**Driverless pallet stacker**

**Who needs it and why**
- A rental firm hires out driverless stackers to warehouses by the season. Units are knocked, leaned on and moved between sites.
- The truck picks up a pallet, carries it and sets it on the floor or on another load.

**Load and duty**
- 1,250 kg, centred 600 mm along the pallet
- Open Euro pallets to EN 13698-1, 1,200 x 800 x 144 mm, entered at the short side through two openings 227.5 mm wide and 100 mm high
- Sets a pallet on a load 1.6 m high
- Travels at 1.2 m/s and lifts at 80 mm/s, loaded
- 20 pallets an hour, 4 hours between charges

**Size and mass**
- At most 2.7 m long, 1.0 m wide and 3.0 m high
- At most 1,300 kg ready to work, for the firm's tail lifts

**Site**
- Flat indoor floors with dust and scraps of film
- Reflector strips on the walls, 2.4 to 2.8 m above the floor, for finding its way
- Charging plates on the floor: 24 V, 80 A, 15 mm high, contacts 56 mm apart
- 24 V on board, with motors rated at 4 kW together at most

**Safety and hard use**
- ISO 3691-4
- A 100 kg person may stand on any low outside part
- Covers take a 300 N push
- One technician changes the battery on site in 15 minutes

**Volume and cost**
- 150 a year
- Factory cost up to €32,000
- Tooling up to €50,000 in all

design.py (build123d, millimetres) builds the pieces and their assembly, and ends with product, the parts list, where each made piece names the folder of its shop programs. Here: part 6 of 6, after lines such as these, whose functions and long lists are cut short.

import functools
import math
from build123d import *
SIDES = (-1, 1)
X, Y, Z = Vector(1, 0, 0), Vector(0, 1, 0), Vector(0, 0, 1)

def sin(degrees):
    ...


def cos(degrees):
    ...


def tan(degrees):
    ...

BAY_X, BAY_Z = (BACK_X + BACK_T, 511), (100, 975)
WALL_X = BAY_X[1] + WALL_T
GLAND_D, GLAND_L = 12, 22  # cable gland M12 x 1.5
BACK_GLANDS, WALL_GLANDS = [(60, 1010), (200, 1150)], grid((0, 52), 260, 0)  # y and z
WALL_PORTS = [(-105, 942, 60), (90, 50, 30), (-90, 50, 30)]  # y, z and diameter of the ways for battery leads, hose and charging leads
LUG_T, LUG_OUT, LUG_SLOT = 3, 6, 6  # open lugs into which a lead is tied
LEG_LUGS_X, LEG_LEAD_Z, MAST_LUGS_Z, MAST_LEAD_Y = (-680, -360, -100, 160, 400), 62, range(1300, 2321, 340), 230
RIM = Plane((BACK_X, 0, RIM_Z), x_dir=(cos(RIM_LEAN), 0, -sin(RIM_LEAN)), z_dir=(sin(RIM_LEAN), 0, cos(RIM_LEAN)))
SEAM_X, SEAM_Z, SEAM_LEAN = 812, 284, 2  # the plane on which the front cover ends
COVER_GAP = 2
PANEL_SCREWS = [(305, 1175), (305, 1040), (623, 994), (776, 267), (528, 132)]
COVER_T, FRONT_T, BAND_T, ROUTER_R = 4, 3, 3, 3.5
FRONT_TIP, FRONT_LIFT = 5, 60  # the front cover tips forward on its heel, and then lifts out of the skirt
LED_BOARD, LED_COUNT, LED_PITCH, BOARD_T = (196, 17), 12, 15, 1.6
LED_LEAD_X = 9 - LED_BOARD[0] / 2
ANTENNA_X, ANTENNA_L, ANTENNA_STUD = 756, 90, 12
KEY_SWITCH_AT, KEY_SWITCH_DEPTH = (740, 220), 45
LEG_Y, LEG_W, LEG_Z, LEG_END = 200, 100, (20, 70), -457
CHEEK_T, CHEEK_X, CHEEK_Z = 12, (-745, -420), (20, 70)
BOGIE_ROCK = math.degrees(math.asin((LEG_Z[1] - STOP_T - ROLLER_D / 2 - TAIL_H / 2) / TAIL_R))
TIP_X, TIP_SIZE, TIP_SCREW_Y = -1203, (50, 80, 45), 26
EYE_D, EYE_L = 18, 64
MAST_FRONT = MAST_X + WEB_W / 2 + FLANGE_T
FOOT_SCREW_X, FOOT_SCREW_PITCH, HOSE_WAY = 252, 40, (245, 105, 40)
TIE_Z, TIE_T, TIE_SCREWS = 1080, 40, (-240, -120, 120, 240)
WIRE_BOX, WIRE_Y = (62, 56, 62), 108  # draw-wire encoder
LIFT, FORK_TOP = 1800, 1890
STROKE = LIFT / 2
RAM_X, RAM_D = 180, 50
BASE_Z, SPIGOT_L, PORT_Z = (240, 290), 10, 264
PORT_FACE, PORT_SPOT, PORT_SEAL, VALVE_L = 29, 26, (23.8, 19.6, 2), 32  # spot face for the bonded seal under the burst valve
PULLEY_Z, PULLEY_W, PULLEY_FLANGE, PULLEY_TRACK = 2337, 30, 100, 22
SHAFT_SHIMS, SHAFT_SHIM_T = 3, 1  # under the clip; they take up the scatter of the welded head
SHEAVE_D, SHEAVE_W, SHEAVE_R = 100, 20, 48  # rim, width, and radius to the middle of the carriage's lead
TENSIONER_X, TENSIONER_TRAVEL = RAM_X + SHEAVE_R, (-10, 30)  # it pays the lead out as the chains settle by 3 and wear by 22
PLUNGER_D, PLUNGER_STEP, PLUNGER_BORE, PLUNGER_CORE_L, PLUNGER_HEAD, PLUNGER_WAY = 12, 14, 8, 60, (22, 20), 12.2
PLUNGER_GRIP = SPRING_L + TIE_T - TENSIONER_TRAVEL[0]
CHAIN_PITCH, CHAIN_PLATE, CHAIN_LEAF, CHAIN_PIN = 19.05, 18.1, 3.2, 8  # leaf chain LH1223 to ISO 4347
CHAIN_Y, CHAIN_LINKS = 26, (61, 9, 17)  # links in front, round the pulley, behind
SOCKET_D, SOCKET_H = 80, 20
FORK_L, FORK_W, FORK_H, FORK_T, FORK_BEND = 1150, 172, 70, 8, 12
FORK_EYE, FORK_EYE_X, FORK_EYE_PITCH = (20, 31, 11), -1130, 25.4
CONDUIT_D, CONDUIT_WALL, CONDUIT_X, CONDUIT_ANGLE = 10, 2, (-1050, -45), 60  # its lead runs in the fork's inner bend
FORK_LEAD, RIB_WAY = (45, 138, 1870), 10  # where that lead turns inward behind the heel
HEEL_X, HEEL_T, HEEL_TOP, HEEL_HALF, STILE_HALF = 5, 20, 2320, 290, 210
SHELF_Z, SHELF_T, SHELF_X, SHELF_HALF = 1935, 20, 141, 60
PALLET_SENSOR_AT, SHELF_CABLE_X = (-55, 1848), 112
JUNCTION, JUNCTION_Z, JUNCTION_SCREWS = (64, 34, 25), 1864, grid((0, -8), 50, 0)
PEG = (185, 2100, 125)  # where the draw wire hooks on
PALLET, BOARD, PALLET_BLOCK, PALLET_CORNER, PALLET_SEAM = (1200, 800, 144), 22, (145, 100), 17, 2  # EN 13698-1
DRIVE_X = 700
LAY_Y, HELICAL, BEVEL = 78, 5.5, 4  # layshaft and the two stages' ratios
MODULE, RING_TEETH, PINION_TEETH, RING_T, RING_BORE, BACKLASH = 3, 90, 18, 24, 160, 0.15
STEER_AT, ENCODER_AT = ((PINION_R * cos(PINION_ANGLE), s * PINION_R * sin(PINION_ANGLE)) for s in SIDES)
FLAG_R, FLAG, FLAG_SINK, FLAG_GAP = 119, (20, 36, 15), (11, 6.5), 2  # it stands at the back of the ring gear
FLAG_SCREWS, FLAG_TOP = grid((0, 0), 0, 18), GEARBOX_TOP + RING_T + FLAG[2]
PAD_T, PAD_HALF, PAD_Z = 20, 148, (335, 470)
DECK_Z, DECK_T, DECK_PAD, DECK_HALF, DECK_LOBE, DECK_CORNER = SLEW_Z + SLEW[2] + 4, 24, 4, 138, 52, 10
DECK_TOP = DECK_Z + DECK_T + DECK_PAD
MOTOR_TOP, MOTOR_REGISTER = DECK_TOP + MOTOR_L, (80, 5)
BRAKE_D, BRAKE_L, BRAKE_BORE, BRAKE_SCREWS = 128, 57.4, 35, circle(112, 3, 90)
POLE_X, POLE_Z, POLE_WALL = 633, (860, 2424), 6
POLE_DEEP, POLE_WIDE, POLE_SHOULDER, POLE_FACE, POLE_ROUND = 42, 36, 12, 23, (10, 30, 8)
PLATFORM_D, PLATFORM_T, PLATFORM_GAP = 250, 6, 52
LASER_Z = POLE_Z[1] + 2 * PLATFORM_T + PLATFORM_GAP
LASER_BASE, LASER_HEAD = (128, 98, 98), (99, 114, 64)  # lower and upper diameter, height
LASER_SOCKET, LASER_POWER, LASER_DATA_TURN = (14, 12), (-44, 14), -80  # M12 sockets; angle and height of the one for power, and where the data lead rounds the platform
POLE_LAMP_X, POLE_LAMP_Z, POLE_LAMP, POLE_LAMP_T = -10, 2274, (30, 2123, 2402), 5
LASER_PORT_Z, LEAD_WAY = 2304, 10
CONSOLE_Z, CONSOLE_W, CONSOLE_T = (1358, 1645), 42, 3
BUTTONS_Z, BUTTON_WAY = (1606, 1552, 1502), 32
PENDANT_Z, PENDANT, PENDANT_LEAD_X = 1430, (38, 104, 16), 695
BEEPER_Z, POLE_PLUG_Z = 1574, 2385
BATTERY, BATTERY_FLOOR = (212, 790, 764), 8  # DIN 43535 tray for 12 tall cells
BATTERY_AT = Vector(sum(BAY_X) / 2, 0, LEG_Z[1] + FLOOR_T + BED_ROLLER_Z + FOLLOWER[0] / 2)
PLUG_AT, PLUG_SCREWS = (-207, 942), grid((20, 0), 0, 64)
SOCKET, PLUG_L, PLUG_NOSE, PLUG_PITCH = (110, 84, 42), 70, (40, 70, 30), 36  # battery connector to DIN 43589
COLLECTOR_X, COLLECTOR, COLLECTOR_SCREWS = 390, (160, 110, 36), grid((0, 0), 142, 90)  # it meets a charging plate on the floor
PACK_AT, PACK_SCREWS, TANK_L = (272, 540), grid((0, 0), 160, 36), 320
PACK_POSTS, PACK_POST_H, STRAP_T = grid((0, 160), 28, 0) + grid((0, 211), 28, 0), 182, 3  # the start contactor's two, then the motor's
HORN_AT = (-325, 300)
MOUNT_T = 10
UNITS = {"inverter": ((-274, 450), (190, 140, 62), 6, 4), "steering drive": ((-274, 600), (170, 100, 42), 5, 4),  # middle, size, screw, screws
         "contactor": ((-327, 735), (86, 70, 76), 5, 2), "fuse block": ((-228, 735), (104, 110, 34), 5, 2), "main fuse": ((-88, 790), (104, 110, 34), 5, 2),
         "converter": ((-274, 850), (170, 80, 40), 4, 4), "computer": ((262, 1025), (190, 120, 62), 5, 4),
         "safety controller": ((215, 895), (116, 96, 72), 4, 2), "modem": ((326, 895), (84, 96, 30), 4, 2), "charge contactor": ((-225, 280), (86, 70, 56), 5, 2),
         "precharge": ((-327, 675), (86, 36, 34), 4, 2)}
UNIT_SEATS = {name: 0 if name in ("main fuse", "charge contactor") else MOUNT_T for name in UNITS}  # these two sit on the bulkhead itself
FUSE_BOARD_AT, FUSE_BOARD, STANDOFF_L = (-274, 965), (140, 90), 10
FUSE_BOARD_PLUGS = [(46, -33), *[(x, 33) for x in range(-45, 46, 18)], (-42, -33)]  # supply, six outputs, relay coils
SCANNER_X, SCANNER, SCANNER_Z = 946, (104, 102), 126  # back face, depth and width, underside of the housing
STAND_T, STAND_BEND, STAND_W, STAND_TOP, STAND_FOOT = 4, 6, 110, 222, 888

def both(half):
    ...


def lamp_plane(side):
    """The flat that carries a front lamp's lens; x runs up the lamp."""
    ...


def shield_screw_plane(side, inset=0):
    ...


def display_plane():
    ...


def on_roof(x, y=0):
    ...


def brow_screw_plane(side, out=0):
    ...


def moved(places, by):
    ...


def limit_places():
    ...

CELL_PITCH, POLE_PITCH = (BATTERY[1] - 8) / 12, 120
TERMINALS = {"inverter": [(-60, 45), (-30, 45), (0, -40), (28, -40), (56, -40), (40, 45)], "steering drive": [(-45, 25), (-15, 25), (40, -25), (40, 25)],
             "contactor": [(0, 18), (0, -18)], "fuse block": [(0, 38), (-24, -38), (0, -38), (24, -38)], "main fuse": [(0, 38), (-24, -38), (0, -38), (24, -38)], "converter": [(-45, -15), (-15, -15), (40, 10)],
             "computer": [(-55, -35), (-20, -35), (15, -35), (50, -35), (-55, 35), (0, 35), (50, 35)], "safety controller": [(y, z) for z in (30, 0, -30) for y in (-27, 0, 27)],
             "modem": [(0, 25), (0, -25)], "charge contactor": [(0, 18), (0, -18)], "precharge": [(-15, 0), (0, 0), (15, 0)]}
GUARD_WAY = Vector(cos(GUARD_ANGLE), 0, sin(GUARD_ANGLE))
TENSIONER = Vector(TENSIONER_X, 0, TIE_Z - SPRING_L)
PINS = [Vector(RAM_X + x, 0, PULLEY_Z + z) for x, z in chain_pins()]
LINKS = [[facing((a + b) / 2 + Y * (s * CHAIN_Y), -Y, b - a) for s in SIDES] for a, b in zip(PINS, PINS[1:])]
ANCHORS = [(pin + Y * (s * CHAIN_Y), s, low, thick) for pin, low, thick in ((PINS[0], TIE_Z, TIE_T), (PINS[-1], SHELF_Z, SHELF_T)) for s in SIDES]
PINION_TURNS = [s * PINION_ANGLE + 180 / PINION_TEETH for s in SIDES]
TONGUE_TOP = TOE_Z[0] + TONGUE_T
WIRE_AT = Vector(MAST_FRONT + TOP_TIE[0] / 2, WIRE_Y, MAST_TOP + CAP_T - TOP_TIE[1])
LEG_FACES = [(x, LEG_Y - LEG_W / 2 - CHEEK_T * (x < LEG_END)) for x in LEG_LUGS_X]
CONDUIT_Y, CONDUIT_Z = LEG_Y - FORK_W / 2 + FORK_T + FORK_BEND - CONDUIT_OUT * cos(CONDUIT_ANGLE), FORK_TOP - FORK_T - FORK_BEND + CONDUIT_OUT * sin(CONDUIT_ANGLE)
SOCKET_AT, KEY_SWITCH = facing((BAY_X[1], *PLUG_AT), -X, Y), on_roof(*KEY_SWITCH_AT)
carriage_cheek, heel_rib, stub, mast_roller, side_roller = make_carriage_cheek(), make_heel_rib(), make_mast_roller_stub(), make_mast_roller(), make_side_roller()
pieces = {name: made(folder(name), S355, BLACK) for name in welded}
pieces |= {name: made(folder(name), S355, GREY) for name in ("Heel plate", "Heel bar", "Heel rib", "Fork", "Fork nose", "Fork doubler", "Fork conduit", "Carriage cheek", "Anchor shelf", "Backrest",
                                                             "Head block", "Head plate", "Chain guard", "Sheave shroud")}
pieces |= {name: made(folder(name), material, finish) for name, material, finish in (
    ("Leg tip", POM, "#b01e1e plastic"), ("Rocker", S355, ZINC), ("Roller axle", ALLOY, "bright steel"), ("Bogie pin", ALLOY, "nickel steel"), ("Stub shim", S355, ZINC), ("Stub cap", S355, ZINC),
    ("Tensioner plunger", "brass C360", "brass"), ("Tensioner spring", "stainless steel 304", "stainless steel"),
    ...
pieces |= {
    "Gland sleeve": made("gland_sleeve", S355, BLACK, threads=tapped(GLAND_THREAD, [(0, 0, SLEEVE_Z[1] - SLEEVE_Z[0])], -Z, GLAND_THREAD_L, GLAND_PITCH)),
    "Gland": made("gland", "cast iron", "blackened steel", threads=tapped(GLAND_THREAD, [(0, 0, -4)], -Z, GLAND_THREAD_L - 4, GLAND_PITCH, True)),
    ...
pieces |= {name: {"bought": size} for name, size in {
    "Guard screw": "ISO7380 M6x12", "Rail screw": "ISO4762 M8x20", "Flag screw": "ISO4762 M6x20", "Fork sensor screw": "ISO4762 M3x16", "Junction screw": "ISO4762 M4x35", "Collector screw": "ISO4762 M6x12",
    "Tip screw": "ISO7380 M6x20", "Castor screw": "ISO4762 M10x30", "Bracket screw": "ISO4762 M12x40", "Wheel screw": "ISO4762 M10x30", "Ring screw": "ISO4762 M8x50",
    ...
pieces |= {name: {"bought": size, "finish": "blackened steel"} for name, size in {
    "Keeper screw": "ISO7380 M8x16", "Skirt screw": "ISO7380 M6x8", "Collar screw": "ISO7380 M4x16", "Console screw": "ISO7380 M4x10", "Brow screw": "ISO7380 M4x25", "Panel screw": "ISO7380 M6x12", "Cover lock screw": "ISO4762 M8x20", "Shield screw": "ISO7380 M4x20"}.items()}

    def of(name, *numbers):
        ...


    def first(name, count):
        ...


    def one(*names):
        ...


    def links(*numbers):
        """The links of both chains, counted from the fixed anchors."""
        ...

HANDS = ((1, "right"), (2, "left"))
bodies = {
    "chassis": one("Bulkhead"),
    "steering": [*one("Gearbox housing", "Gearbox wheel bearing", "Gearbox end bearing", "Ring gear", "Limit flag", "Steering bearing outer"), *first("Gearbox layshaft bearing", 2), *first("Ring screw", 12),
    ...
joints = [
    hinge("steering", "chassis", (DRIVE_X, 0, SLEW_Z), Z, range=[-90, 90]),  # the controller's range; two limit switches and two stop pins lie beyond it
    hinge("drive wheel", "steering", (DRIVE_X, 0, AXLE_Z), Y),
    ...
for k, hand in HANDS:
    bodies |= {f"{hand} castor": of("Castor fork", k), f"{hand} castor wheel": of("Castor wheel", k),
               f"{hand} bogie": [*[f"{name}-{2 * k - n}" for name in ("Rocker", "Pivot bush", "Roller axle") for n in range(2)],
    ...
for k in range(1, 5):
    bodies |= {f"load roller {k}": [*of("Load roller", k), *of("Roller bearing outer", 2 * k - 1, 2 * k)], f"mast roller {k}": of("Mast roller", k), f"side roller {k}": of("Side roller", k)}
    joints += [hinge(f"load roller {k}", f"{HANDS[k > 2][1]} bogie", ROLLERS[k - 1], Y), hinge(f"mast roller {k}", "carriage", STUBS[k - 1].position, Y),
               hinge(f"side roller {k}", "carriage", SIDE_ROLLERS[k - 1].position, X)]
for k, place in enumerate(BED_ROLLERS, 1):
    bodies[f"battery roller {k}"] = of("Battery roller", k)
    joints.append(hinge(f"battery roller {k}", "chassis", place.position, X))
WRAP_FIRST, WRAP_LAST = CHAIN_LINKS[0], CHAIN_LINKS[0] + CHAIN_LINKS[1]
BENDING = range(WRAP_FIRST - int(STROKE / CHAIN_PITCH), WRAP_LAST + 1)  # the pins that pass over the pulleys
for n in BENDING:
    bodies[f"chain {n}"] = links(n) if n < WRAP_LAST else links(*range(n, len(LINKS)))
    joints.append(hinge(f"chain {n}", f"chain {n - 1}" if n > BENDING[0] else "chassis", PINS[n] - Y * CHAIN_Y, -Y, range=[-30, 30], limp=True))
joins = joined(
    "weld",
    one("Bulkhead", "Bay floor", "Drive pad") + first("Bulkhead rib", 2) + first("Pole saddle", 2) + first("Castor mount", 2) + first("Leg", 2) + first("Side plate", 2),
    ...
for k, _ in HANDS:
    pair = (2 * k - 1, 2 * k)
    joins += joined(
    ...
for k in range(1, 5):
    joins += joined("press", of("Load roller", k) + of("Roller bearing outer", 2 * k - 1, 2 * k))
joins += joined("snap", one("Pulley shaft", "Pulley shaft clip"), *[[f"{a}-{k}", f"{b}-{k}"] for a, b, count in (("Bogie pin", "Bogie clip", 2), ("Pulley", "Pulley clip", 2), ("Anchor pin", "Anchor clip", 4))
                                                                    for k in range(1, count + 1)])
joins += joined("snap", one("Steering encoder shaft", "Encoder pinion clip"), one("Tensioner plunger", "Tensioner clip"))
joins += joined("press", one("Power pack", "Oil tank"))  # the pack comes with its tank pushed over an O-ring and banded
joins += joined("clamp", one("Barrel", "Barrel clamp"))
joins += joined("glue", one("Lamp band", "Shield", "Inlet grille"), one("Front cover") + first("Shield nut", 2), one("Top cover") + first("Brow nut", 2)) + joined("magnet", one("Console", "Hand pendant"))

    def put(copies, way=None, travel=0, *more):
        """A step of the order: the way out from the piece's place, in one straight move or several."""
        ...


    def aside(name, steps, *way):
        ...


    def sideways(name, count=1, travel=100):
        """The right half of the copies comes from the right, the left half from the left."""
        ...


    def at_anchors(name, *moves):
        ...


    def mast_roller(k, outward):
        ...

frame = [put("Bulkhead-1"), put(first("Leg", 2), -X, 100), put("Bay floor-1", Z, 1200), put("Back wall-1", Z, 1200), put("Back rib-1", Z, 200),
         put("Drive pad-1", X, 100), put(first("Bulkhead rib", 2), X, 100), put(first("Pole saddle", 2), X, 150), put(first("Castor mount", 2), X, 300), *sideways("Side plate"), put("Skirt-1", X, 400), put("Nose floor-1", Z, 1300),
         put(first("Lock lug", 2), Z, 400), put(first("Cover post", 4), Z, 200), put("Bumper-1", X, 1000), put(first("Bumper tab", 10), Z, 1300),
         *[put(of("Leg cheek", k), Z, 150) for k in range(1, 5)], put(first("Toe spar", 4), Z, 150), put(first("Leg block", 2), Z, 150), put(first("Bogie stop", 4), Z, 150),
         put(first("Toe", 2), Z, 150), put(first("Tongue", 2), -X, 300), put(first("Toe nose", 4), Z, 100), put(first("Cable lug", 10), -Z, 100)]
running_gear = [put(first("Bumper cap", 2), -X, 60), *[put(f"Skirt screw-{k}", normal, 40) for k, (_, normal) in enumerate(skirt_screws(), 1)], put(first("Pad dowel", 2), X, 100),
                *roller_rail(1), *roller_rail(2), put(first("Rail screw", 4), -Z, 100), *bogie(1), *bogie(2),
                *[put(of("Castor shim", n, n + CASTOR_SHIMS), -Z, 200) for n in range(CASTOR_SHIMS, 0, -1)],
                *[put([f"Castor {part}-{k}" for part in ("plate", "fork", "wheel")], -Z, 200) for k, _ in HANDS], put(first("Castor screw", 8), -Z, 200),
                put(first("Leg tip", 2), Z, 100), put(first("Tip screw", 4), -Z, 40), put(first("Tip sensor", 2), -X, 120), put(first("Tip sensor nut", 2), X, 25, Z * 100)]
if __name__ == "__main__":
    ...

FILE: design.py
    drive_unit = [
        put([*one("Gearbox housing", "Gearbox crown wheel shaft", "Gearbox layshaft", "Gearbox input pinion", "Gearbox wheel bearing", "Gearbox end bearing", "Gearbox input clip", "Gearbox input seal"),
             *first("Gearbox layshaft bearing", 2), *first("Gearbox input bearing", 2)]),
        put(one("Wheel core", "Tyre"), -Y, 200), put(first("Wheel screw", 6), -Y, 150), put("Ring gear-1", Z, 80), put("Limit flag-1", Z, 60), put(first("Flag screw", 2), Z, 60),
        put(one("Steering bearing outer", "Steering bearing inner"), Z, 80), put(first("Ring screw", 12), Z, 80),
        *aside("bracket", [put("Drive bracket-1"), put(first("Steering stop pin", 2), Z, 60)], Z, 100), put(first("Deck screw", 12), Z, 150),
        put(one("Steering gearmotor", "Steering gearmotor shaft"), Z, 400), put(first("Gearmotor screw", 4), Z, 320),
        put([*one("Traction motor housing", "Traction stator", "Traction rotor"), *first("Traction motor bearing", 2)], Z, 400), put(first("Motor screw", 4), Z, 300),
        put(one("Brake friction plate", "Brake coil", "Brake disc"), Z, 120), put(first("Brake screw", 3), Z, 120), put("Traction encoder-1", Z, 60), put(first("Traction encoder screw", 2), Z, 60),
        put(one("Steering encoder", "Steering encoder shaft"), Z, 400),
        put(first("Steering encoder screw", 4), Z, 320), put(one("Steering pinion", "Encoder pinion"), -Z, 44, X * 150), put("Encoder pinion clip-1", -Z, 30, X * 150),
        *[put(f"Pinion set screw-{k}", Vector(cos(turn), sin(turn)), 80) for k, turn in enumerate(PINION_TURNS, 1)], *[put(first(name, 2), Z, 400) for name in ("Steering limit sensor", "Limit sensor nut")],
        put(first("Guard pillar", 3), -Z, 400), put("Gear guard-1", X, 400), put(first("Guard screw", 3), -Z, 300)]

    mast = [put("Mast foot-1"), put("Bottom tie-1", -Z, 100), put(first("Mast upright", 2), Z, 100), put(first("Foot gusset", 2), X, 100), put(one("Middle tie", "Top tie"), X, 100), put(first("Barrel seat", 2), -X, 100),
            put(first("Cap lug", 2), Z, 50), put(of("Cable lug", 11, 12, 13, 14), X, 100), put("Cylinder socket-1", Z, 30, X * -150),
            *aside("tensioner", [put("Tensioner plunger-1"), put("Cable gland-8", -Z, 30), put("Tensioner spring-1", Z, 150)], -Z, 70, X * 150), put("Tensioner clip-1", Z, 20, X * 150)]
    cylinder = [put("Cylinder base-1"), put("Pedestal-1", -Z, 50), put("Barrel-1", Z, 50), put("Gland sleeve-1", Z, 80), put(one("Port seal ring", "Port seal lip"), Y, 80), put("Burst valve-1", Y, 80),
                *aside("plunger", [put("Ram-1"), *aside("gland", [put("Gland-1"), put("Rod seal-1", Z, 60), put("Wiper-1", Z, 40), put("Gland O-ring-1", -Z, 40)], -Z, 100),
                                   put("Piston-1", -Z, 60), put("Piston seal-1", -Z, 40), {"put": first("Guide tape", 2), "in_place": "wound"}], Z, 250)]
    forks = [step for k, _ in HANDS for step in aside(f"fork {k}", [
        put(f"Fork-{k}"), put(of("Fork doubler", 2 * k - 1, 2 * k), -Z, 100), put(f"Fork conduit-{k}", Y * SIDES[k - 1], 20, Z * -100), put(of("Fork nose", 2 * k - 1, 2 * k), -X, 100)], -X, 60)]
    carriage = [put("Heel plate-1"), *forks, put("Heel bar-1", X, 100), put(first("Heel rib", 4), X, 100), put(first("Carriage cheek", 2), X, 100), put("Anchor shelf-1", X, 200),
                *[step for k in range(1, 5) for step in mast_roller(k, Y * SIDES[k > 2])],
                *[put(of(name, 2 * k - 1, 2 * k), Y * -s, 50, X * 150) for name in ("Stub cap", "Stub screw") for (k, _), s in zip(HANDS, SIDES)], put("Cable gland-2", Z, 450),
                put(first("Fork sensor", 2), -Z, 100), put(first("Fork sensor screw", 4), -Z, 100), put("Junction box-1", X, 200), put(first("Junction screw", 2), X, 200),
                put("Backrest-1", Z, 600), put(first("Backrest screw", 4), -X, 100), put("Pallet sensor-1", X, 200), put("Pallet sensor nut-1", X, 200),
                *aside("peg", [put("Wire peg-1"), put("Wire peg nut-1", Y, 40)], -Y, 60, X * 100)]
    pulleys = [put("Middle spacer-1"), put("Cable sheave-1", Y, 50)]
    for (k, _), s in zip(HANDS, SIDES):
        pulleys += [*aside(f"pulley {k}", [put(f"Pulley-{k}"), put([f"Pulley bearing inner-{k}", f"Pulley bearing outer-{k}"], Y * s, 50), put(f"Pulley clip-{k}", Y * s, 30)], Y * s, 50),
                    put(f"Outer spacer-{k}", Y * s, 30)]
    lift = [*aside("mast", mast, -X, 100), *[put(of("Foot screw", k, k + 1), Z, 100, Y * (-60 * s), X * -300) for k, s in zip((1, 3), SIDES)], put(first("Tie screw", 4), X, 600),
            *aside("cylinder", cylinder, Z, SOCKET_H + 5, X * -400), put("Barrel clamp-1", -X, 200), put(first("Barrel clamp screw", 2), -X, 200), *aside("carriage", carriage, Z, 800),
            put(first("Mast cap", 2), Z, 50), *[put(of("Cap screw", k, k + 1), -Z, 60, Y * (60 * s)) for k, s in zip((1, 3), SIDES)],
            *aside("pulley head", [put("Head block-1"), put("Head plate-1", -Y, 30), put("Chain guard-1", Y, 100), put("Head plate-2", Y, 30)], Z, 10, X * 250), put("Head screw-1", Z, 350),
            *aside("pulleys", pulleys, -X, 60, Z * 320), put("Pulley shaft-1", -Y, 125, X * 150),
            *[put(copy, Y, 30, X * 150) for copy in (*first("Pulley shaft shim", SHAFT_SHIMS), "Pulley shaft clip-1")],
            put("Sheave shroud-1", GUARD_WAY, 70, X * 200), put("Shroud screw-1", GUARD_WAY, 30, X * 200),
            *at_anchors("Anchor lock nut", Z * 30), *at_anchors("Chain anchor", Z * 75), *at_anchors("Anchor nut", Z * -40), {"put": links(*range(len(LINKS))), "in_place": "wound"},  # the chains are laid over the pulleys
            *at_anchors("Anchor pin"), *[put(f"Anchor clip-{k}", Y * -s, 6, X * math.copysign(25, p.X - RAM_X), Z * 300) for k, (p, s, *_) in enumerate(ANCHORS, 1)],
            put("Height encoder-1", -Z, 10, X * 150), put(first("Height encoder screw", 2), -Z, 80)]
    electrics = [put(of("Cable gland", 4, 5), X, 80, Z * 300), put(of("Cable gland", 6, 7), X, 30, Z * -100), put("Battery lead grommet-1", X, 100), put(one("Hose grommet", "Charging lead grommet"), X, 20, Z * -100),
                 put([*one("Charging collector"), *first("Charging shoe", 2)], -Z, 100), put(first("Collector screw", 4), -Z, 100),
                 put(one("Power pack", "Oil tank", "Pump motor strap"), X, 55, Y * -20, Z * 80, X * 600), put(first("Strap nut", 2), X, 400), put(first("Pump screw", 4), X, 400),
                 put(one("Horn", "Charge contactor"), X, 100, Z * 150, X * 500), put("Horn screw-1", X, 150),
                 put(one("Power plate", "Control plate"), X, 100), put(first("Plate screw", 8), X, 100),
                 put(one("Traction inverter", "Steering drive", "Main contactor", "Main fuse", "Fuse block", "Precharge unit", "Converter"), X, 600),
                 put(one("Navigation computer", "Safety controller", "Modem"), X, 100, Y * -30, X * 500),
                 put(first("Inverter screw", 4), X, 100), put(first("Unit screw", 16), X, 100), put(first("Module screw", 10), X, 100), put(first("Standoff", 6), X, 100),
                 put("Distribution board-1", X, 100), put(first("Board screw", 6), X, 100),
                 *aside("scanner", [put("Scanner stand-1"), put(one("Safety scanner", "Scanner hood"), X, 50), put(first("Scanner screw", 4), -X, 50)], X, 15, Z * 240, X * 400), put(first("Stand screw", 2), Z, 400),
                 put("Battery socket-1", -X, 60, Z * -100, Y * -300), put(first("Plug screw", 2), -X, 100)]
    top = [put("Top cover-1"), put("Display-1", display_plane().z_dir, 60), put("Display nut-1", -display_plane().z_dir, 40),
           put("Antenna-1", on_roof(ANTENNA_X).z_dir, 60), put("Antenna nut-1", -on_roof(ANTENNA_X).z_dir, 40),
           put("Cable gland-3", on_roof(PENDANT_LEAD_X).z_dir, 60), put("Gland nut-1", -on_roof(PENDANT_LEAD_X).z_dir, 40), put(first("Brow nut", 2), -RIM.z_dir, 200),
           put(one("Key switch", "Switch key"), KEY_SWITCH.z_dir, 80), put("Key switch nut-1", -KEY_SWITCH.z_dir, 60)]
    console = [put("Console-1"), *[put(one(name, f"{name} {part}"), X, 80) for name, part in (("Emergency stop", "head"), ("Pause button", "head"), ("Reset button", "cap"))], put(first("Button nut", 3), -X, 60)]
    pole = [put("Pole-1"), *sideways("Lamp frame"), *sideways("Lamp screw", 2), *sideways("Lamp board"), *sideways("Lamp lens"),
            *aside("console", console, X, 80), put(first("Console screw", 2), X, 60), put("Hand pendant-1", X, 60), put(one("Beeper", "Cable gland"), -X, 40), put("Pole plug-1", X, 40),
            *aside("platform", [put("Lower platform-1"), put("Pole collar-1", -Z, 30), put("Laser lead grommet-1", Z, 20),
                                put(first("Levelling screw", 3), -Z, 120), put(of("Levelling nut", 1, 2, 3), Z, 90), put(of("Levelling nut", 4, 5, 6), Z, 50),
                                *aside("laser", [put("Upper platform-1"), put(one("Laser base", "Laser head", "Laser lens"), Z, 40), put(first("Laser screw", 3), -Z, 40)], Z, 60),
                                put(of("Levelling nut", 7, 8, 9), Z, 200)], Z, 60), put(first("Collar screw", 2), -X, 120)]
    shield = [put("Lamp band-1"), put("Inlet grille-1", -X, 60), *[put(f"Lamp board-{k + 2}", -lamp_plane(s).z_dir, 60) for (k, _), s in zip(HANDS, SIDES)], put(of("Lamp lens", 3, 4), X, 60), put("Shield-1", X, 150)]
    front = [put("Front cover-1"), put(first("Shield nut", 2), -X, 200)]
    covers = [step for (k, _), s in zip(HANDS, SIDES) for step in aside(f"side cover {k}", [
        put(f"Wing-{k}"), put(of("Wing stud", *range(4 * k - 3, 4 * k + 1)), Y * s, 30), put(f"Side panel-{k}", Y * -s, 30), put(of("Wing nut", *range(4 * k - 3, 4 * k + 1)), Y * -s, 30)], Y * s, 80)]
    order = [*frame, *running_gear, *aside("drive unit", drive_unit, X, 24, Z * 290, X * 700), put(first("Bracket screw", 6), -X, 300), *lift, *electrics,
             put(one("Battery tray", "Battery cells"), Y, 900), put("Battery plug-1", -Y, 42, X * -70, Z * -13, Y * -200),
             *[step for (k, _), s in zip(HANDS, SIDES) for step in aside(f"keeper {k}", [put(f"Battery keeper-{k}"), put(f"Keeper pad-{k}", Y * -s, 30)], Y * s, 100)],
             *sideways("Keeper screw", 2), *covers, *sideways("Panel screw", len(PANEL_SCREWS)),
             *aside("top", top, RIM.z_dir, 300), *[put(first(name, 4), RIM.z_dir, 150) for name in ("Top bush", "Top screw")],
             *aside("pole", pole, Z, 500), put(first("Pole clamp", 2), X, 400), put(first("Clamp screw", 4), X, 400),
             {"group": "front", "steps": front}, put("@front", Z, FRONT_LIFT, X * 400) | {"turn": {"at": [SEAM_X, 0, SEAM_Z + COVER_GAP], "axis": list(Y), "angle": FRONT_TIP}},
             *sideways("Lock bush"), *sideways("Cover lock screw"),
             put(first("Shield spacer", 2), X, 200), put(first("Brow spacer", 2), Z, 100), *aside("shield", shield, Z, 3, X * 250), put(first("Brow screw", 2), brow_screw_plane(1).z_dir, 100),
             *[put(f"Shield screw-{k}", shield_screw_plane(s).z_dir, 200) for (k, _), s in zip(HANDS, SIDES)],
             put("Pallet-1", Z, 3, X * -1300), put(first("Carton", 2), Z, 700), put(of("Carton", 3, 4), Z, 500)]

    def run(d, *corners, body="chassis"):
        """Points along straight runs whose corners are rounded to more than three diameters."""
        corners = [Vector(c) for c in corners]
        ways = [(b - a).normalized() for a, b in zip(corners, corners[1:])]
        points = [(corners[0], ways[0])]
        for corner, before, after in zip(corners[1:], ways, ways[1:]):
            reach = 3.3 * d * tan(before.get_angle(after) / 2)
            points += [(corner - before * reach, before), (corner + after * reach, after)]
        return [[body, [round(v, 1) for v in p], [round(v, 3) for v in way]] for p, way in (*points, (corners[-1], ways[-1]))]

    def lead(d, *corners, finish="black rubber", body="chassis"):
        return {"d": d, "finish": finish, "through": run(d, *corners, body=body)}

    def terminal(unit, k, out):
        """A unit's post or socket, and the corner that far in front of the bulkhead."""
        (y, z), (_, _, depth), *_ = UNITS[unit]
        y, z = moved(TERMINALS[unit], (y, z))[k]
        return [(WALL_X + UNIT_SEATS[unit] + depth + 10, y, z), (WALL_X + out, y, z)]

    def to(*place):
        return terminal(*place)[::-1]

    def board(k, out):
        y, z = moved(FUSE_BOARD_PLUGS, FUSE_BOARD_AT)[k]
        return [(WALL_X + MOUNT_T + STANDOFF_L + BOARD_T, y, z), (WALL_X + out, y, z)]

    def up_pole(x, y):
        return [(POLE_X + x, y, POLE_Z[0] - 50)]

    def round_pole(angle, *places):
        """Corners at a radius from the pole's axis and a height."""
        return [(POLE_X + r * cos(angle), r * sin(angle), z) for r, z in places]

    RED, PURPLE = "#a01818 rubber", "#6a3a8c rubber"
    CELL_X, CELL_Y, CELL_Z = BATTERY_AT.X - POLE_PITCH / 2, 5.5 * CELL_PITCH, BATTERY_AT.Z + BATTERY[2] + 18
    PLUG_X, PLUG_Y, PLUG_Z = BAY_X[1] - SOCKET[2] / 2, (PLUG_AT[0] - SOCKET[0] / 2 - PLUG_L, PLUG_AT[0] + SOCKET[0] / 2), [PLUG_AT[1] + z for z in both(PLUG_PITCH / 2)]
    PLUG_TURN, PORT_Y = PLUG_Y[0] - 46, WALL_PORTS[0][0]
    PUMP_POSTS = [[(WALL_X + out, y, z) for out in (reach, PACK_POST_H + 14)] for (y, z), reach in zip(moved(PACK_POSTS[::2], PACK_AT), (250, 275))]
    CHARGE_WAYS = [[(COLLECTOR_X + x, -COLLECTOR[1] / 2, WALL_PORTS[2][1]), *[(along, WALL_PORTS[2][0] + y, WALL_PORTS[2][1]) for along in (COLLECTOR_X + x, turn)]] for x, y, turn in ((15, 5, 580), (-15, -5, 566))]
    LAMP_PADS = [(lamp_plane(s).offset(-BAND_T - BOARD_T).from_local_coords((LED_LEAD_X, 0, 0)), lamp_plane(s).z_dir) for s in SIDES]
    LAMP_PLUGS = dict(zip(SIDES, (4, 5)))  # the board's outputs for the right and the left lamps
    KEY_TAGS = [[KEY_SWITCH.from_local_coords((x, 0, -KEY_SWITCH_DEPTH - out)) for out in (60, 0)] for x in both(5)]
    POLE_PAD_Z, EYE_Z, FORK_EYE_Z = POLE_LAMP_Z + LED_LEAD_X, TONGUE_TOP + TIP_SIZE[2] / 2, FORK_TOP - FORK_T - FORK_EYE[2] / 2
    HOSE_END, JUNCTION_X = PORT_FACE + PORT_SEAL[2] + VALVE_L, HEEL_X + HEEL_T + JUNCTION[2]
    CHEEK_LEAD_Y, LEG_LEAD_Y = (y - LUG_OUT for _, y in LEG_FACES[:2])
    WIRE_Z, BRAKE_LEAD_Z, ENCODER_Z = WIRE_AT.Z - WIRE_BOX[2], MOTOR_TOP + BRAKE_L - 14, MOTOR_TOP + BRAKE_L + 18
    LOOP_Y, LOOP_Z = BACK_GLANDS[0][0], 860  # the slack loop under the tensioner
    BETWEEN_Z, ROUND_RIM = POLE_Z[1] + PLATFORM_T + 22, PLATFORM_D / 2 + 10
    ANGLE_PLUG = [[(DRIVE_X + ENCODER_AT[0], ENCODER_AT[1] + y, z) for z in (520, DECK_TOP + 64)] for y in both(3)]

    # Power rail: battery 24 V, 300 Ah, through the 320 A connector, the 250 A main fuse and the main contactor, on 50 mm2.
    #   160 A fuse: traction inverter (three phases on 16 mm2 to the motor, 78 A rated, 220 A peak).
    #   125 A fuse: the pump's start contactor, which a strap joins to the motor (100 A with the rated load, 135 A at the relief valve); the motor's other post is the return.
    #   30 A fuse: steering drive (4 mm2, 12 A rated, 30 A peak).
    #   While the pump runs the inverter is held to its rated current, so the rail carries 243 A at most.
    #   The inverter reads the traction encoder, and from this rail feeds the brake (1.25 A), the pump's contactor and the lowering valve (1.2 A).
    #   The steering drive reads the absolute encoder and both limit switches.
    # Charging: two shoes under the bay meet the floor plate of an 80 A charger, and reach the battery on 25 mm2 through the charge contactor and the 100 A fuse.
    #   The computer closes that contactor only on the plate, so the shoes are dead elsewhere; a bench charger takes the battery's own plug.
    # Keyed rail: 10 A fuse ahead of the contactor and the key switch, 9 A at most, to the converter, the logic inputs of inverter and steering drive (0.3 A each), and the precharge unit.
    #   The safety controller closes the precharge relay, whose 22 ohm charge the drives' 20 mF (1.1 A at first), and after 2 s, with less than 0.5 V across it, the main contactor.
    # Control rail: converter 24 V, 10 A, to the distribution board, whose six fused outputs feed
    #   the computer (with modem, display, pendant, beeper, pallet sensor and both fork sensors), the safety controller (with scanner, leg sensors and height encoder),
    #   the navigation laser, the right lamps, the left lamps (a front and a pole lamp each) and the horn. With the key out nothing draws current.
    #   The computer switches the last three by the board's relays, and flashes one side's lamps before a turn. The laser sends it the scans on the purple Ethernet lead.
    # Stop circuit: emergency stop, pause, reset, scanner and leg sensors go to the safety controller. It has the inverter ramp down, and then opens the torque inputs of both drives,
    #   which also cut the inverter's coil outputs: the brake closes by its springs, the pump stops and the lowering valve shuts.
    #   The main contactor stays closed through these stops; only the emergency stop or a fault drops it, and the precharge relay with it. The drives' logic stays on.
    #   It also reads the traction, steering and height encoders on leads of its own, and stops the truck above 0.3 m/s (ISO 3691-4) forks first, steered past 30 degrees, or raised.
    cables = [
        lead(13, (CELL_X, -CELL_Y, CELL_Z), (CELL_X, -CELL_Y, PLUG_Z[1]), (420, PLUG_TURN, PLUG_Z[1]), *[(PLUG_X, y, PLUG_Z[1]) for y in (PLUG_TURN, PLUG_Y[0])]),
        lead(13, (CELL_X, CELL_Y, CELL_Z), (CELL_X, CELL_Y, 940), *[(395, y, PLUG_Z[0]) for y in (-250, PLUG_TURN)], *[(PLUG_X, y, PLUG_Z[0]) for y in (PLUG_TURN, PLUG_Y[0])]),
        lead(13, *[(PLUG_X, y, PLUG_Z[1]) for y in (PLUG_Y[1], PORT_Y)], (WALL_X + 160, PORT_Y, PLUG_Z[1]), *to("main fuse", 0, 160), finish=RED),
        lead(13, *terminal("main fuse", 1, 160), *to("contactor", 0, 160), finish=RED),
        lead(13, *[(PLUG_X, y, PLUG_Z[0]) for y in (PLUG_Y[1], PORT_Y)], (580, PORT_Y, PLUG_Z[0]), (WALL_X + 200, -160, PLUG_Z[0]), *to("inverter", 1, 200)),
        lead(13, *terminal("contactor", 1, 140), *to("fuse block", 0, 140), finish=RED),
        lead(11, *terminal("fuse block", 1, 140), *to("inverter", 0, 140), finish=RED), lead(11, *terminal("fuse block", 2, 250), *PUMP_POSTS[0], finish=RED),
        lead(11, *terminal("inverter", 1, 230), (795, -200, 730), *PUMP_POSTS[1]),
        *[lead(9, *terminal("inverter", 2 + k, 230), (920, -150, 455 + 14 * k), (930 - 14 * k, 25 - 25 * k, DECK_TOP + 150), (DRIVE_X + 118, 25 - 25 * k, DECK_TOP + 150)) for k in range(3)],
        lead(9, *CHARGE_WAYS[0], (595, -175, 110), (625, -180, 200), *to("charge contactor", 1, 110), finish=RED),
        lead(9, *terminal("charge contactor", 0, 110), (631, -174, 370), (631, -174, 670), *to("main fuse", 3, 110), finish=RED),
        lead(9, *CHARGE_WAYS[1], (580, -188, 110), (655, -192, 200), (655, -192, 450), *to("inverter", 1, 134)),
        lead(4, *terminal("computer", 2, 228), (750, -60, 800), (670, -178, 680), (670, -178, 300), (620, -208, UNITS["charge contactor"][0][1]), (WALL_X + UNITS["charge contactor"][1][2], -208, UNITS["charge contactor"][0][1])),
        lead(5, *terminal("fuse block", 3, 105), *to("steering drive", 0, 105), finish=RED), lead(5, *terminal("inverter", 1, 115), *to("steering drive", 1, 115)),
        lead(8, *terminal("steering drive", 2, 250), (925, -170, 575), (925, STEER_AT[1], DECK_TOP + 174), (DRIVE_X + STEER_AT[0] + 50, STEER_AT[1], DECK_TOP + 174)),
        lead(5, *terminal("steering drive", 3, 240), (800, 60, 680), *ANGLE_PLUG[0]), lead(5, *terminal("safety controller", 7, 300), *ANGLE_PLUG[1]),
        *[lead(4, *terminal("steering drive", 3, 150), (DRIVE_X + x, y, 690), (DRIVE_X + x, y, FLAG_TOP + FLAG_GAP + 70)) for x, y in limit_places()],
        lead(5, *terminal("inverter", 5, 130), (DRIVE_X, -130, BRAKE_LEAD_Z), (DRIVE_X, -BRAKE_D / 2, BRAKE_LEAD_Z)),
        lead(5, *terminal("inverter", 5, 145), (DRIVE_X - 20, -130, ENCODER_Z), (DRIVE_X, -70, ENCODER_Z), (DRIVE_X, -29, ENCODER_Z)),
        lead(5, *terminal("safety controller", 6, 145), (DRIVE_X, 90, ENCODER_Z), (DRIVE_X, 29, ENCODER_Z)),
        lead(5, *terminal("inverter", 5, 160), (700, -140, 680), (770, 140, 680), (770, PACK_AT[0] + 25, PACK_AT[1]), (WALL_X + 212, PACK_AT[0] + 25, PACK_AT[1])),
        lead(4, *terminal("inverter", 5, 175), (720, -140, 672), (735, PACK_AT[0], 665), (WALL_X + PACK_POST_H, PACK_AT[0], 665)),
        lead(4, *terminal("main fuse", 2, 125), (745, 40, 830), *KEY_TAGS[0], finish=RED), lead(4, *KEY_TAGS[1][::-1], (735, -60, 910), *to("converter", 0, 125), finish=RED),
        *[lead(4, *terminal("converter", 0, out), *to(unit, k, out), finish=RED) for unit, k, out in (("inverter", 5, 152), ("steering drive", 3, 135), ("precharge", 0, 118))],
        lead(4, *terminal("precharge", 1, 112), *to("fuse block", 0, 112), finish=RED), lead(4, *terminal("safety controller", 2, 190), (711, 0, 758), *to("precharge", 2, 190)),
        lead(4, *terminal("inverter", 1, 215), *to("converter", 1, 215)),
        lead(6, *terminal("converter", 2, 90), *board(0, 90)[::-1]),
        lead(6, *board(1, 190), (710, 150, 980), *to("computer", 0, 190)), lead(6, *board(2, 205), *to("safety controller", 0, 205)),
        lead(6, *board(3, 220), (741, -100, 810), *up_pole(-2, -13), (POLE_X - 2, -13, LASER_PORT_Z + 30), (POLE_X, 0, POLE_Z[1] - 30),
             *round_pole(LASER_POWER[0], (0, BETWEEN_Z), (ROUND_RIM, BETWEEN_Z), *[(r, LASER_Z + LASER_POWER[1]) for r in (ROUND_RIM, LASER_BASE[0] / 2 + LASER_SOCKET[1])])),
        lead(6, *terminal("computer", 6, 180), (701, 130, 790), *up_pole(-15, -14), (POLE_X - 15, -14, LASER_PORT_Z - 90), (POLE_X - 15, 0, LASER_PORT_Z), (POLE_X - 88, 0, LASER_PORT_Z), (POLE_X - 53, -72, 2368),
             *round_pole(LASER_DATA_TURN, (ROUND_RIM, POLE_Z[1] - 20), (ROUND_RIM, BETWEEN_Z), (0, BETWEEN_Z), (0, LASER_Z - LASER_SOCKET[1])), finish=PURPLE),
        *[lead(4, *board(LAMP_PLUGS[s], 232), (753, -100, 800), *up_pole(POLE_LAMP_X, s * 20), (POLE_X + POLE_LAMP_X, s * 20, POLE_PAD_Z), (POLE_X + POLE_LAMP_X, s * POLE_WIDE, POLE_PAD_Z)) for s in SIDES],
        *[lead(4, *board(LAMP_PLUGS[s], 260), pad - normal * 70, pad) for s, (pad, normal) in zip(SIDES, LAMP_PADS)],
        lead(4, *board(6, 115), (640, -372, 900), (640, -372, 300), (600, HORN_AT[0], HORN_AT[1] - 62), (WALL_X + 44, HORN_AT[0], HORN_AT[1] - 62)),
        lead(5, *board(7, 245), *to("computer", 1, 245)),
        lead(6, *terminal("computer", 2, 215), (740, 0, 780), *to("inverter", 5, 190)), lead(6, *terminal("inverter", 5, 105), *to("steering drive", 3, 105)),
        lead(6, *terminal("computer", 3, 130), *to("modem", 0, 130)), lead(6, *terminal("computer", 0, 125), *to("safety controller", 1, 125)),
        lead(4, *terminal("modem", 1, 235), on_roof(ANTENNA_X).offset(-90).origin, on_roof(ANTENNA_X).offset(-14).origin),
        lead(5, *terminal("computer", 5, 200), display_plane().offset(-70).origin, display_plane().offset(-18).origin),
        lead(6, *terminal("safety controller", 2, 200), (730, 0, 765), (700, -309, 735), (WALL_X + MOUNT_T + 76, -309, 735)),
        *[lead(5, *terminal("safety controller", 2, out), (715, 0, z), *to(unit, k, 205)) for unit, k, out, z in (("inverter", 5, 170, 750), ("steering drive", 3, 185, 735))],
        *[lead(5, *terminal("safety controller", 4, 130), (651, 100, 810), *up_pole(-22, y), (POLE_X - 22, y, z - 40), (POLE_X - 22, 0, z), (POLE_X + POLE_DEEP + CONSOLE_T - 42, 0, z)) for y, z in zip((14, 6, -4), BUTTONS_Z)],
        lead(4, *terminal("computer", 1, 150), (671, 120, 800), *up_pole(-10, 12), (POLE_X - 10, 12, BEEPER_Z - 40), (POLE_X - 10, 0, BEEPER_Z), (POLE_X - POLE_DEEP + 10, 0, BEEPER_Z)),
        lead(6, (SCANNER_X + 40, 0, STAND_TOP), (SCANNER_X + 40, 0, 256), (915, 60, 256), (915, 170, 800), *to("safety controller", 5, 260)),
        lead(5, (WIRE_AT.X + 12, WIRE_Y + 15, WIRE_Z + 30), (WIRE_AT.X + 35, WIRE_Y + 15, WIRE_Z + 30), (MAST_FRONT + LUG_OUT, MAST_LEAD_Y, WIRE_Z - 40), (MAST_FRONT + LUG_OUT, MAST_LEAD_Y, 1220), (250, *BACK_GLANDS[1]),
             (560, *BACK_GLANDS[1]), (660, 275, 1110), *to("safety controller", 8, 139)),
        *[lead(5, (TIP_X - TIP_SIZE[0] / 2 + 2 + EYE_L, s * LEG_Y, EYE_Z), (-1000, s * LEG_Y, EYE_Z), (-960, s * 165, 30), (-930, s * CHEEK_LEAD_Y, 30),
               *[(x, s * y, LEG_LEAD_Z) for x, y in ((-860, CHEEK_LEAD_Y), (CHEEK_X[1], CHEEK_LEAD_Y), (CHEEK_X[1] + 35, LEG_LEAD_Y), (440, LEG_LEAD_Y))], (480, *gland), (561, *gland),
               *[(561, s * (DECK_HALF + PAD_HALF) / 2, z) for z in (130, 715)], (700, 150, 720), (700, 150, 830), *to("safety controller", 3, 160)) for s, gland in zip(SIDES, WALL_GLANDS)],
        *[lead(4, *[(FORK_EYE_X, s * (LEG_Y - y), FORK_EYE_Z) for y in (FORK_EYE[1] / 2, 50)], *[(x, s * CONDUIT_Y, CONDUIT_Z) for x in (CONDUIT_X[0] - 10, CONDUIT_X[1] + 10)],
               *[(x, s * y, FORK_LEAD[2]) for x, y in ((-5, FORK_LEAD[1]), FORK_LEAD[:2], (FORK_LEAD[0], JUNCTION[0] / 2))], body="carriage") for s in SIDES],
        lead(4, *[(x, *PALLET_SENSOR_AT) for x in (HEEL_X + 1 + EYE_L, 86)], *[(x, -12, JUNCTION_Z - 8) for x in (86, JUNCTION_X)], body="carriage"),
        {"d": 6, "finish": "black rubber", "through": [
            *run(6, (JUNCTION_X, 0, JUNCTION_Z), (SHELF_CABLE_X, 0, JUNCTION_Z), (SHELF_CABLE_X, 0, SHELF_Z + SHELF_T + GLAND_L + 8), body="carriage"),
            *[["ram", [RAM_X - SHEAVE_R * cos(a), 0, PULLEY_Z + SHEAVE_R * sin(a)], [sin(a), 0, cos(a)]] for a in range(0, 181, 45)],
            *run(6, TENSIONER + Z * (PLUNGER_GRIP + 10), TENSIONER - Z * (PLUNGER_HEAD[1] + GLAND_L), body="tensioner"),
            ["chassis", [TENSIONER_X, LOOP_Y / 2, LOOP_Z], list(Y)],
            *run(6, (TENSIONER_X, LOOP_Y, LOOP_Z + 80), (TENSIONER_X, *BACK_GLANDS[0]), (400, *BACK_GLANDS[0]), (460, 85, 1158), (560, 110, 1160), (680, 160, 1100), *to("computer", 4, 160))]},
        {"d": 1, "finish": "stainless steel", "through": [["chassis", [PEG[0], PEG[2] + 4, WIRE_Z], list(-Z)], ["carriage", [PEG[0], PEG[2] + 4, PEG[1] + 3], list(-Z)]]},
        lead(14, (RAM_X, HOSE_END, PORT_Z), (RAM_X, HOSE_END + 49, PORT_Z), *[(HOSE_WAY[0] - 3, HOSE_WAY[1], z) for z in (130, 42)], (470, *WALL_PORTS[1][:2]), (570, *WALL_PORTS[1][:2]),
             *[(WALL_X + 65, PACK_AT[0] - 104, z) for z in (170, PACK_AT[1] - 30)]),
        lead(5, (POLE_X + POLE_DEEP + 11, 0, PENDANT_Z - PENDANT[1] / 2), (POLE_X + POLE_DEEP + 11, 0, 1350), *[on_roof(PENDANT_LEAD_X).offset(out).origin for out in (45, -110)], *to("computer", 5, 170))]

    def bend(pin, lowered):
        """The angle at a chain's pin when the ram stands so many pitches under its top."""
        place = pin + lowered
        return 180 / CHAIN_LINKS[1] * ((WRAP_FIRST <= place < WRAP_LAST) + (WRAP_FIRST < place <= WRAP_LAST)) / 2

    def hoist(start, end):
        """The lift's move, pitch by pitch, as the chains roll over the pulleys."""
        way = 1 if end > start else -1
        return [{"move": {"lift": round(-2 * CHAIN_PITCH * n, 2), **{f"chain {pin}": bend(pin, n) - bend(pin, 0) for pin in BENDING if bend(pin, n) != bend(pin, n - way)}}, "seconds": 0.04, "steady": True}
                for n in range(start + way, end + way, way)]

    CARRYING = 44  # pitches under the top at which the pallet is carried
    RELIEF_BAR = 140
    product = {
        "name": "Driverless pallet stacker", "yearly": 150, "pieces": pieces, "bodies": bodies, "joins": joins, "joints": joints,

        "stops": [{"joint": "lift", "at": -LIFT, "between": one("Carriage cheek", "Mast foot")},
                  {"joint": "ram", "at": -STROKE, "between": one("Piston", "Cylinder base")}, {"joint": "ram", "at": 0, "between": one("Piston", "Gland")},
                  *[{"joint": "tensioner", "at": end, "between": one(name, "Middle tie")} for end, name in zip(TENSIONER_TRAVEL, ("Tensioner clip", "Tensioner plunger"))],
                  *[{"joint": f"{hand} bogie", "at": angle, "between": of("Rocker", 2 * k) + of("Bogie stop", 2 * k - (angle > 0))} for k, hand in HANDS for angle in both(round(BOGIE_ROCK, 2))]],
        "couples": [{"follows": "layshaft", "drive": "drive wheel", "ratio": -BEVEL, "between": one("Gearbox layshaft", "Gearbox crown wheel shaft"), "unit": True},
                    {"follows": "rotor", "drive": "layshaft", "ratio": -HELICAL, "between": one("Gearbox input pinion", "Gearbox layshaft"), "unit": True},
                    *[{"follows": name.lower(), "drive": "steering", "ratio": -RING_TEETH / PINION_TEETH, "between": one(name, "Ring gear")} for name in ("Steering pinion", "Encoder pinion")],
                    {"follows": "ram", "drive": "lift", "ratio": STROKE / LIFT, "cable": True}],
        "springs": [{"copy": "Tensioner spring-1", "from": ["chassis", [TENSIONER_X, 0, TIE_Z]], "to": ["tensioner", list(TENSIONER)]}],
        "loops": [{"between": [f"chain {WRAP_LAST}", "carriage"], "at": list(PINS[-1] - Y * CHAIN_Y), "axis": list(Y)}],
        "drives": [{"joint": "steering", "by": one("Steering gearmotor", "Steering gearmotor shaft"), "rated": 110, "peak": 260, "speed": 90},
                   {"joint": "drive wheel", "by": one("Traction stator", "Traction rotor"), "rated": 115, "peak": 320, "speed": 700, "brake": True, "with": "steering"},
                   {"joint": "lift", "by": one("Barrel", "Piston"), "rated": 14500, "peak": 15800, "speed": 98},  # 128 and 140 bar on the 55 bore, halved, less 5% friction
                   {"joint": "laser head", "by": one("Laser base", "Laser head"), "rated": 0.05, "peak": 0.1, "speed": 2880}],
        "tools": [{"on": "Fork-1", "at": [-PALLET[0] / 2, 0, FORK_TOP], "payload_kg": 1250}],
        "rolls": {"along": list(X), "driven_by": "drive wheel",
                  "wheels": [["drive wheel", "Tyre-1"], *[[f"{hand} castor wheel", f"Castor wheel-{k}"] for k, hand in HANDS], *[[f"load roller {k}", f"Load roller-{k}"] for k in range(1, 5)]]},
        "carries": [{"on": first("Fork", 2), "newtons": 12260}],
        "cables": cables, "order": order,
        "show": [{"light": True, "seconds": 0.3}, *hoist(0, CARRYING), {"move": {"drive wheel": 300, "laser head": 720}, "seconds": 1.1},
                 {"move": {"steering": 90, "laser head": 900}, "seconds": 0.4}, {"move": {"steering": 0, "laser head": 1080}, "seconds": 0.4},
                 {"move": {"drive wheel": 0, "laser head": 1800}, "seconds": 1.1}, *hoist(CARRYING, 0)],
        "spec": {"volts": 24, "watts": 4000, "loads": [{"in": "Barrel-1", "bar": RELIEF_BAR}],
                 "flows": [{"of": "oil", "bar": RELIEF_BAR, "in": [RAM_X, HOSE_END - 2, PORT_Z], "out": [RAM_X, 0, BASE_Z[1] + 2 * SPIGOT_L], "bore": 5}],
                 "grams": 1100000}}
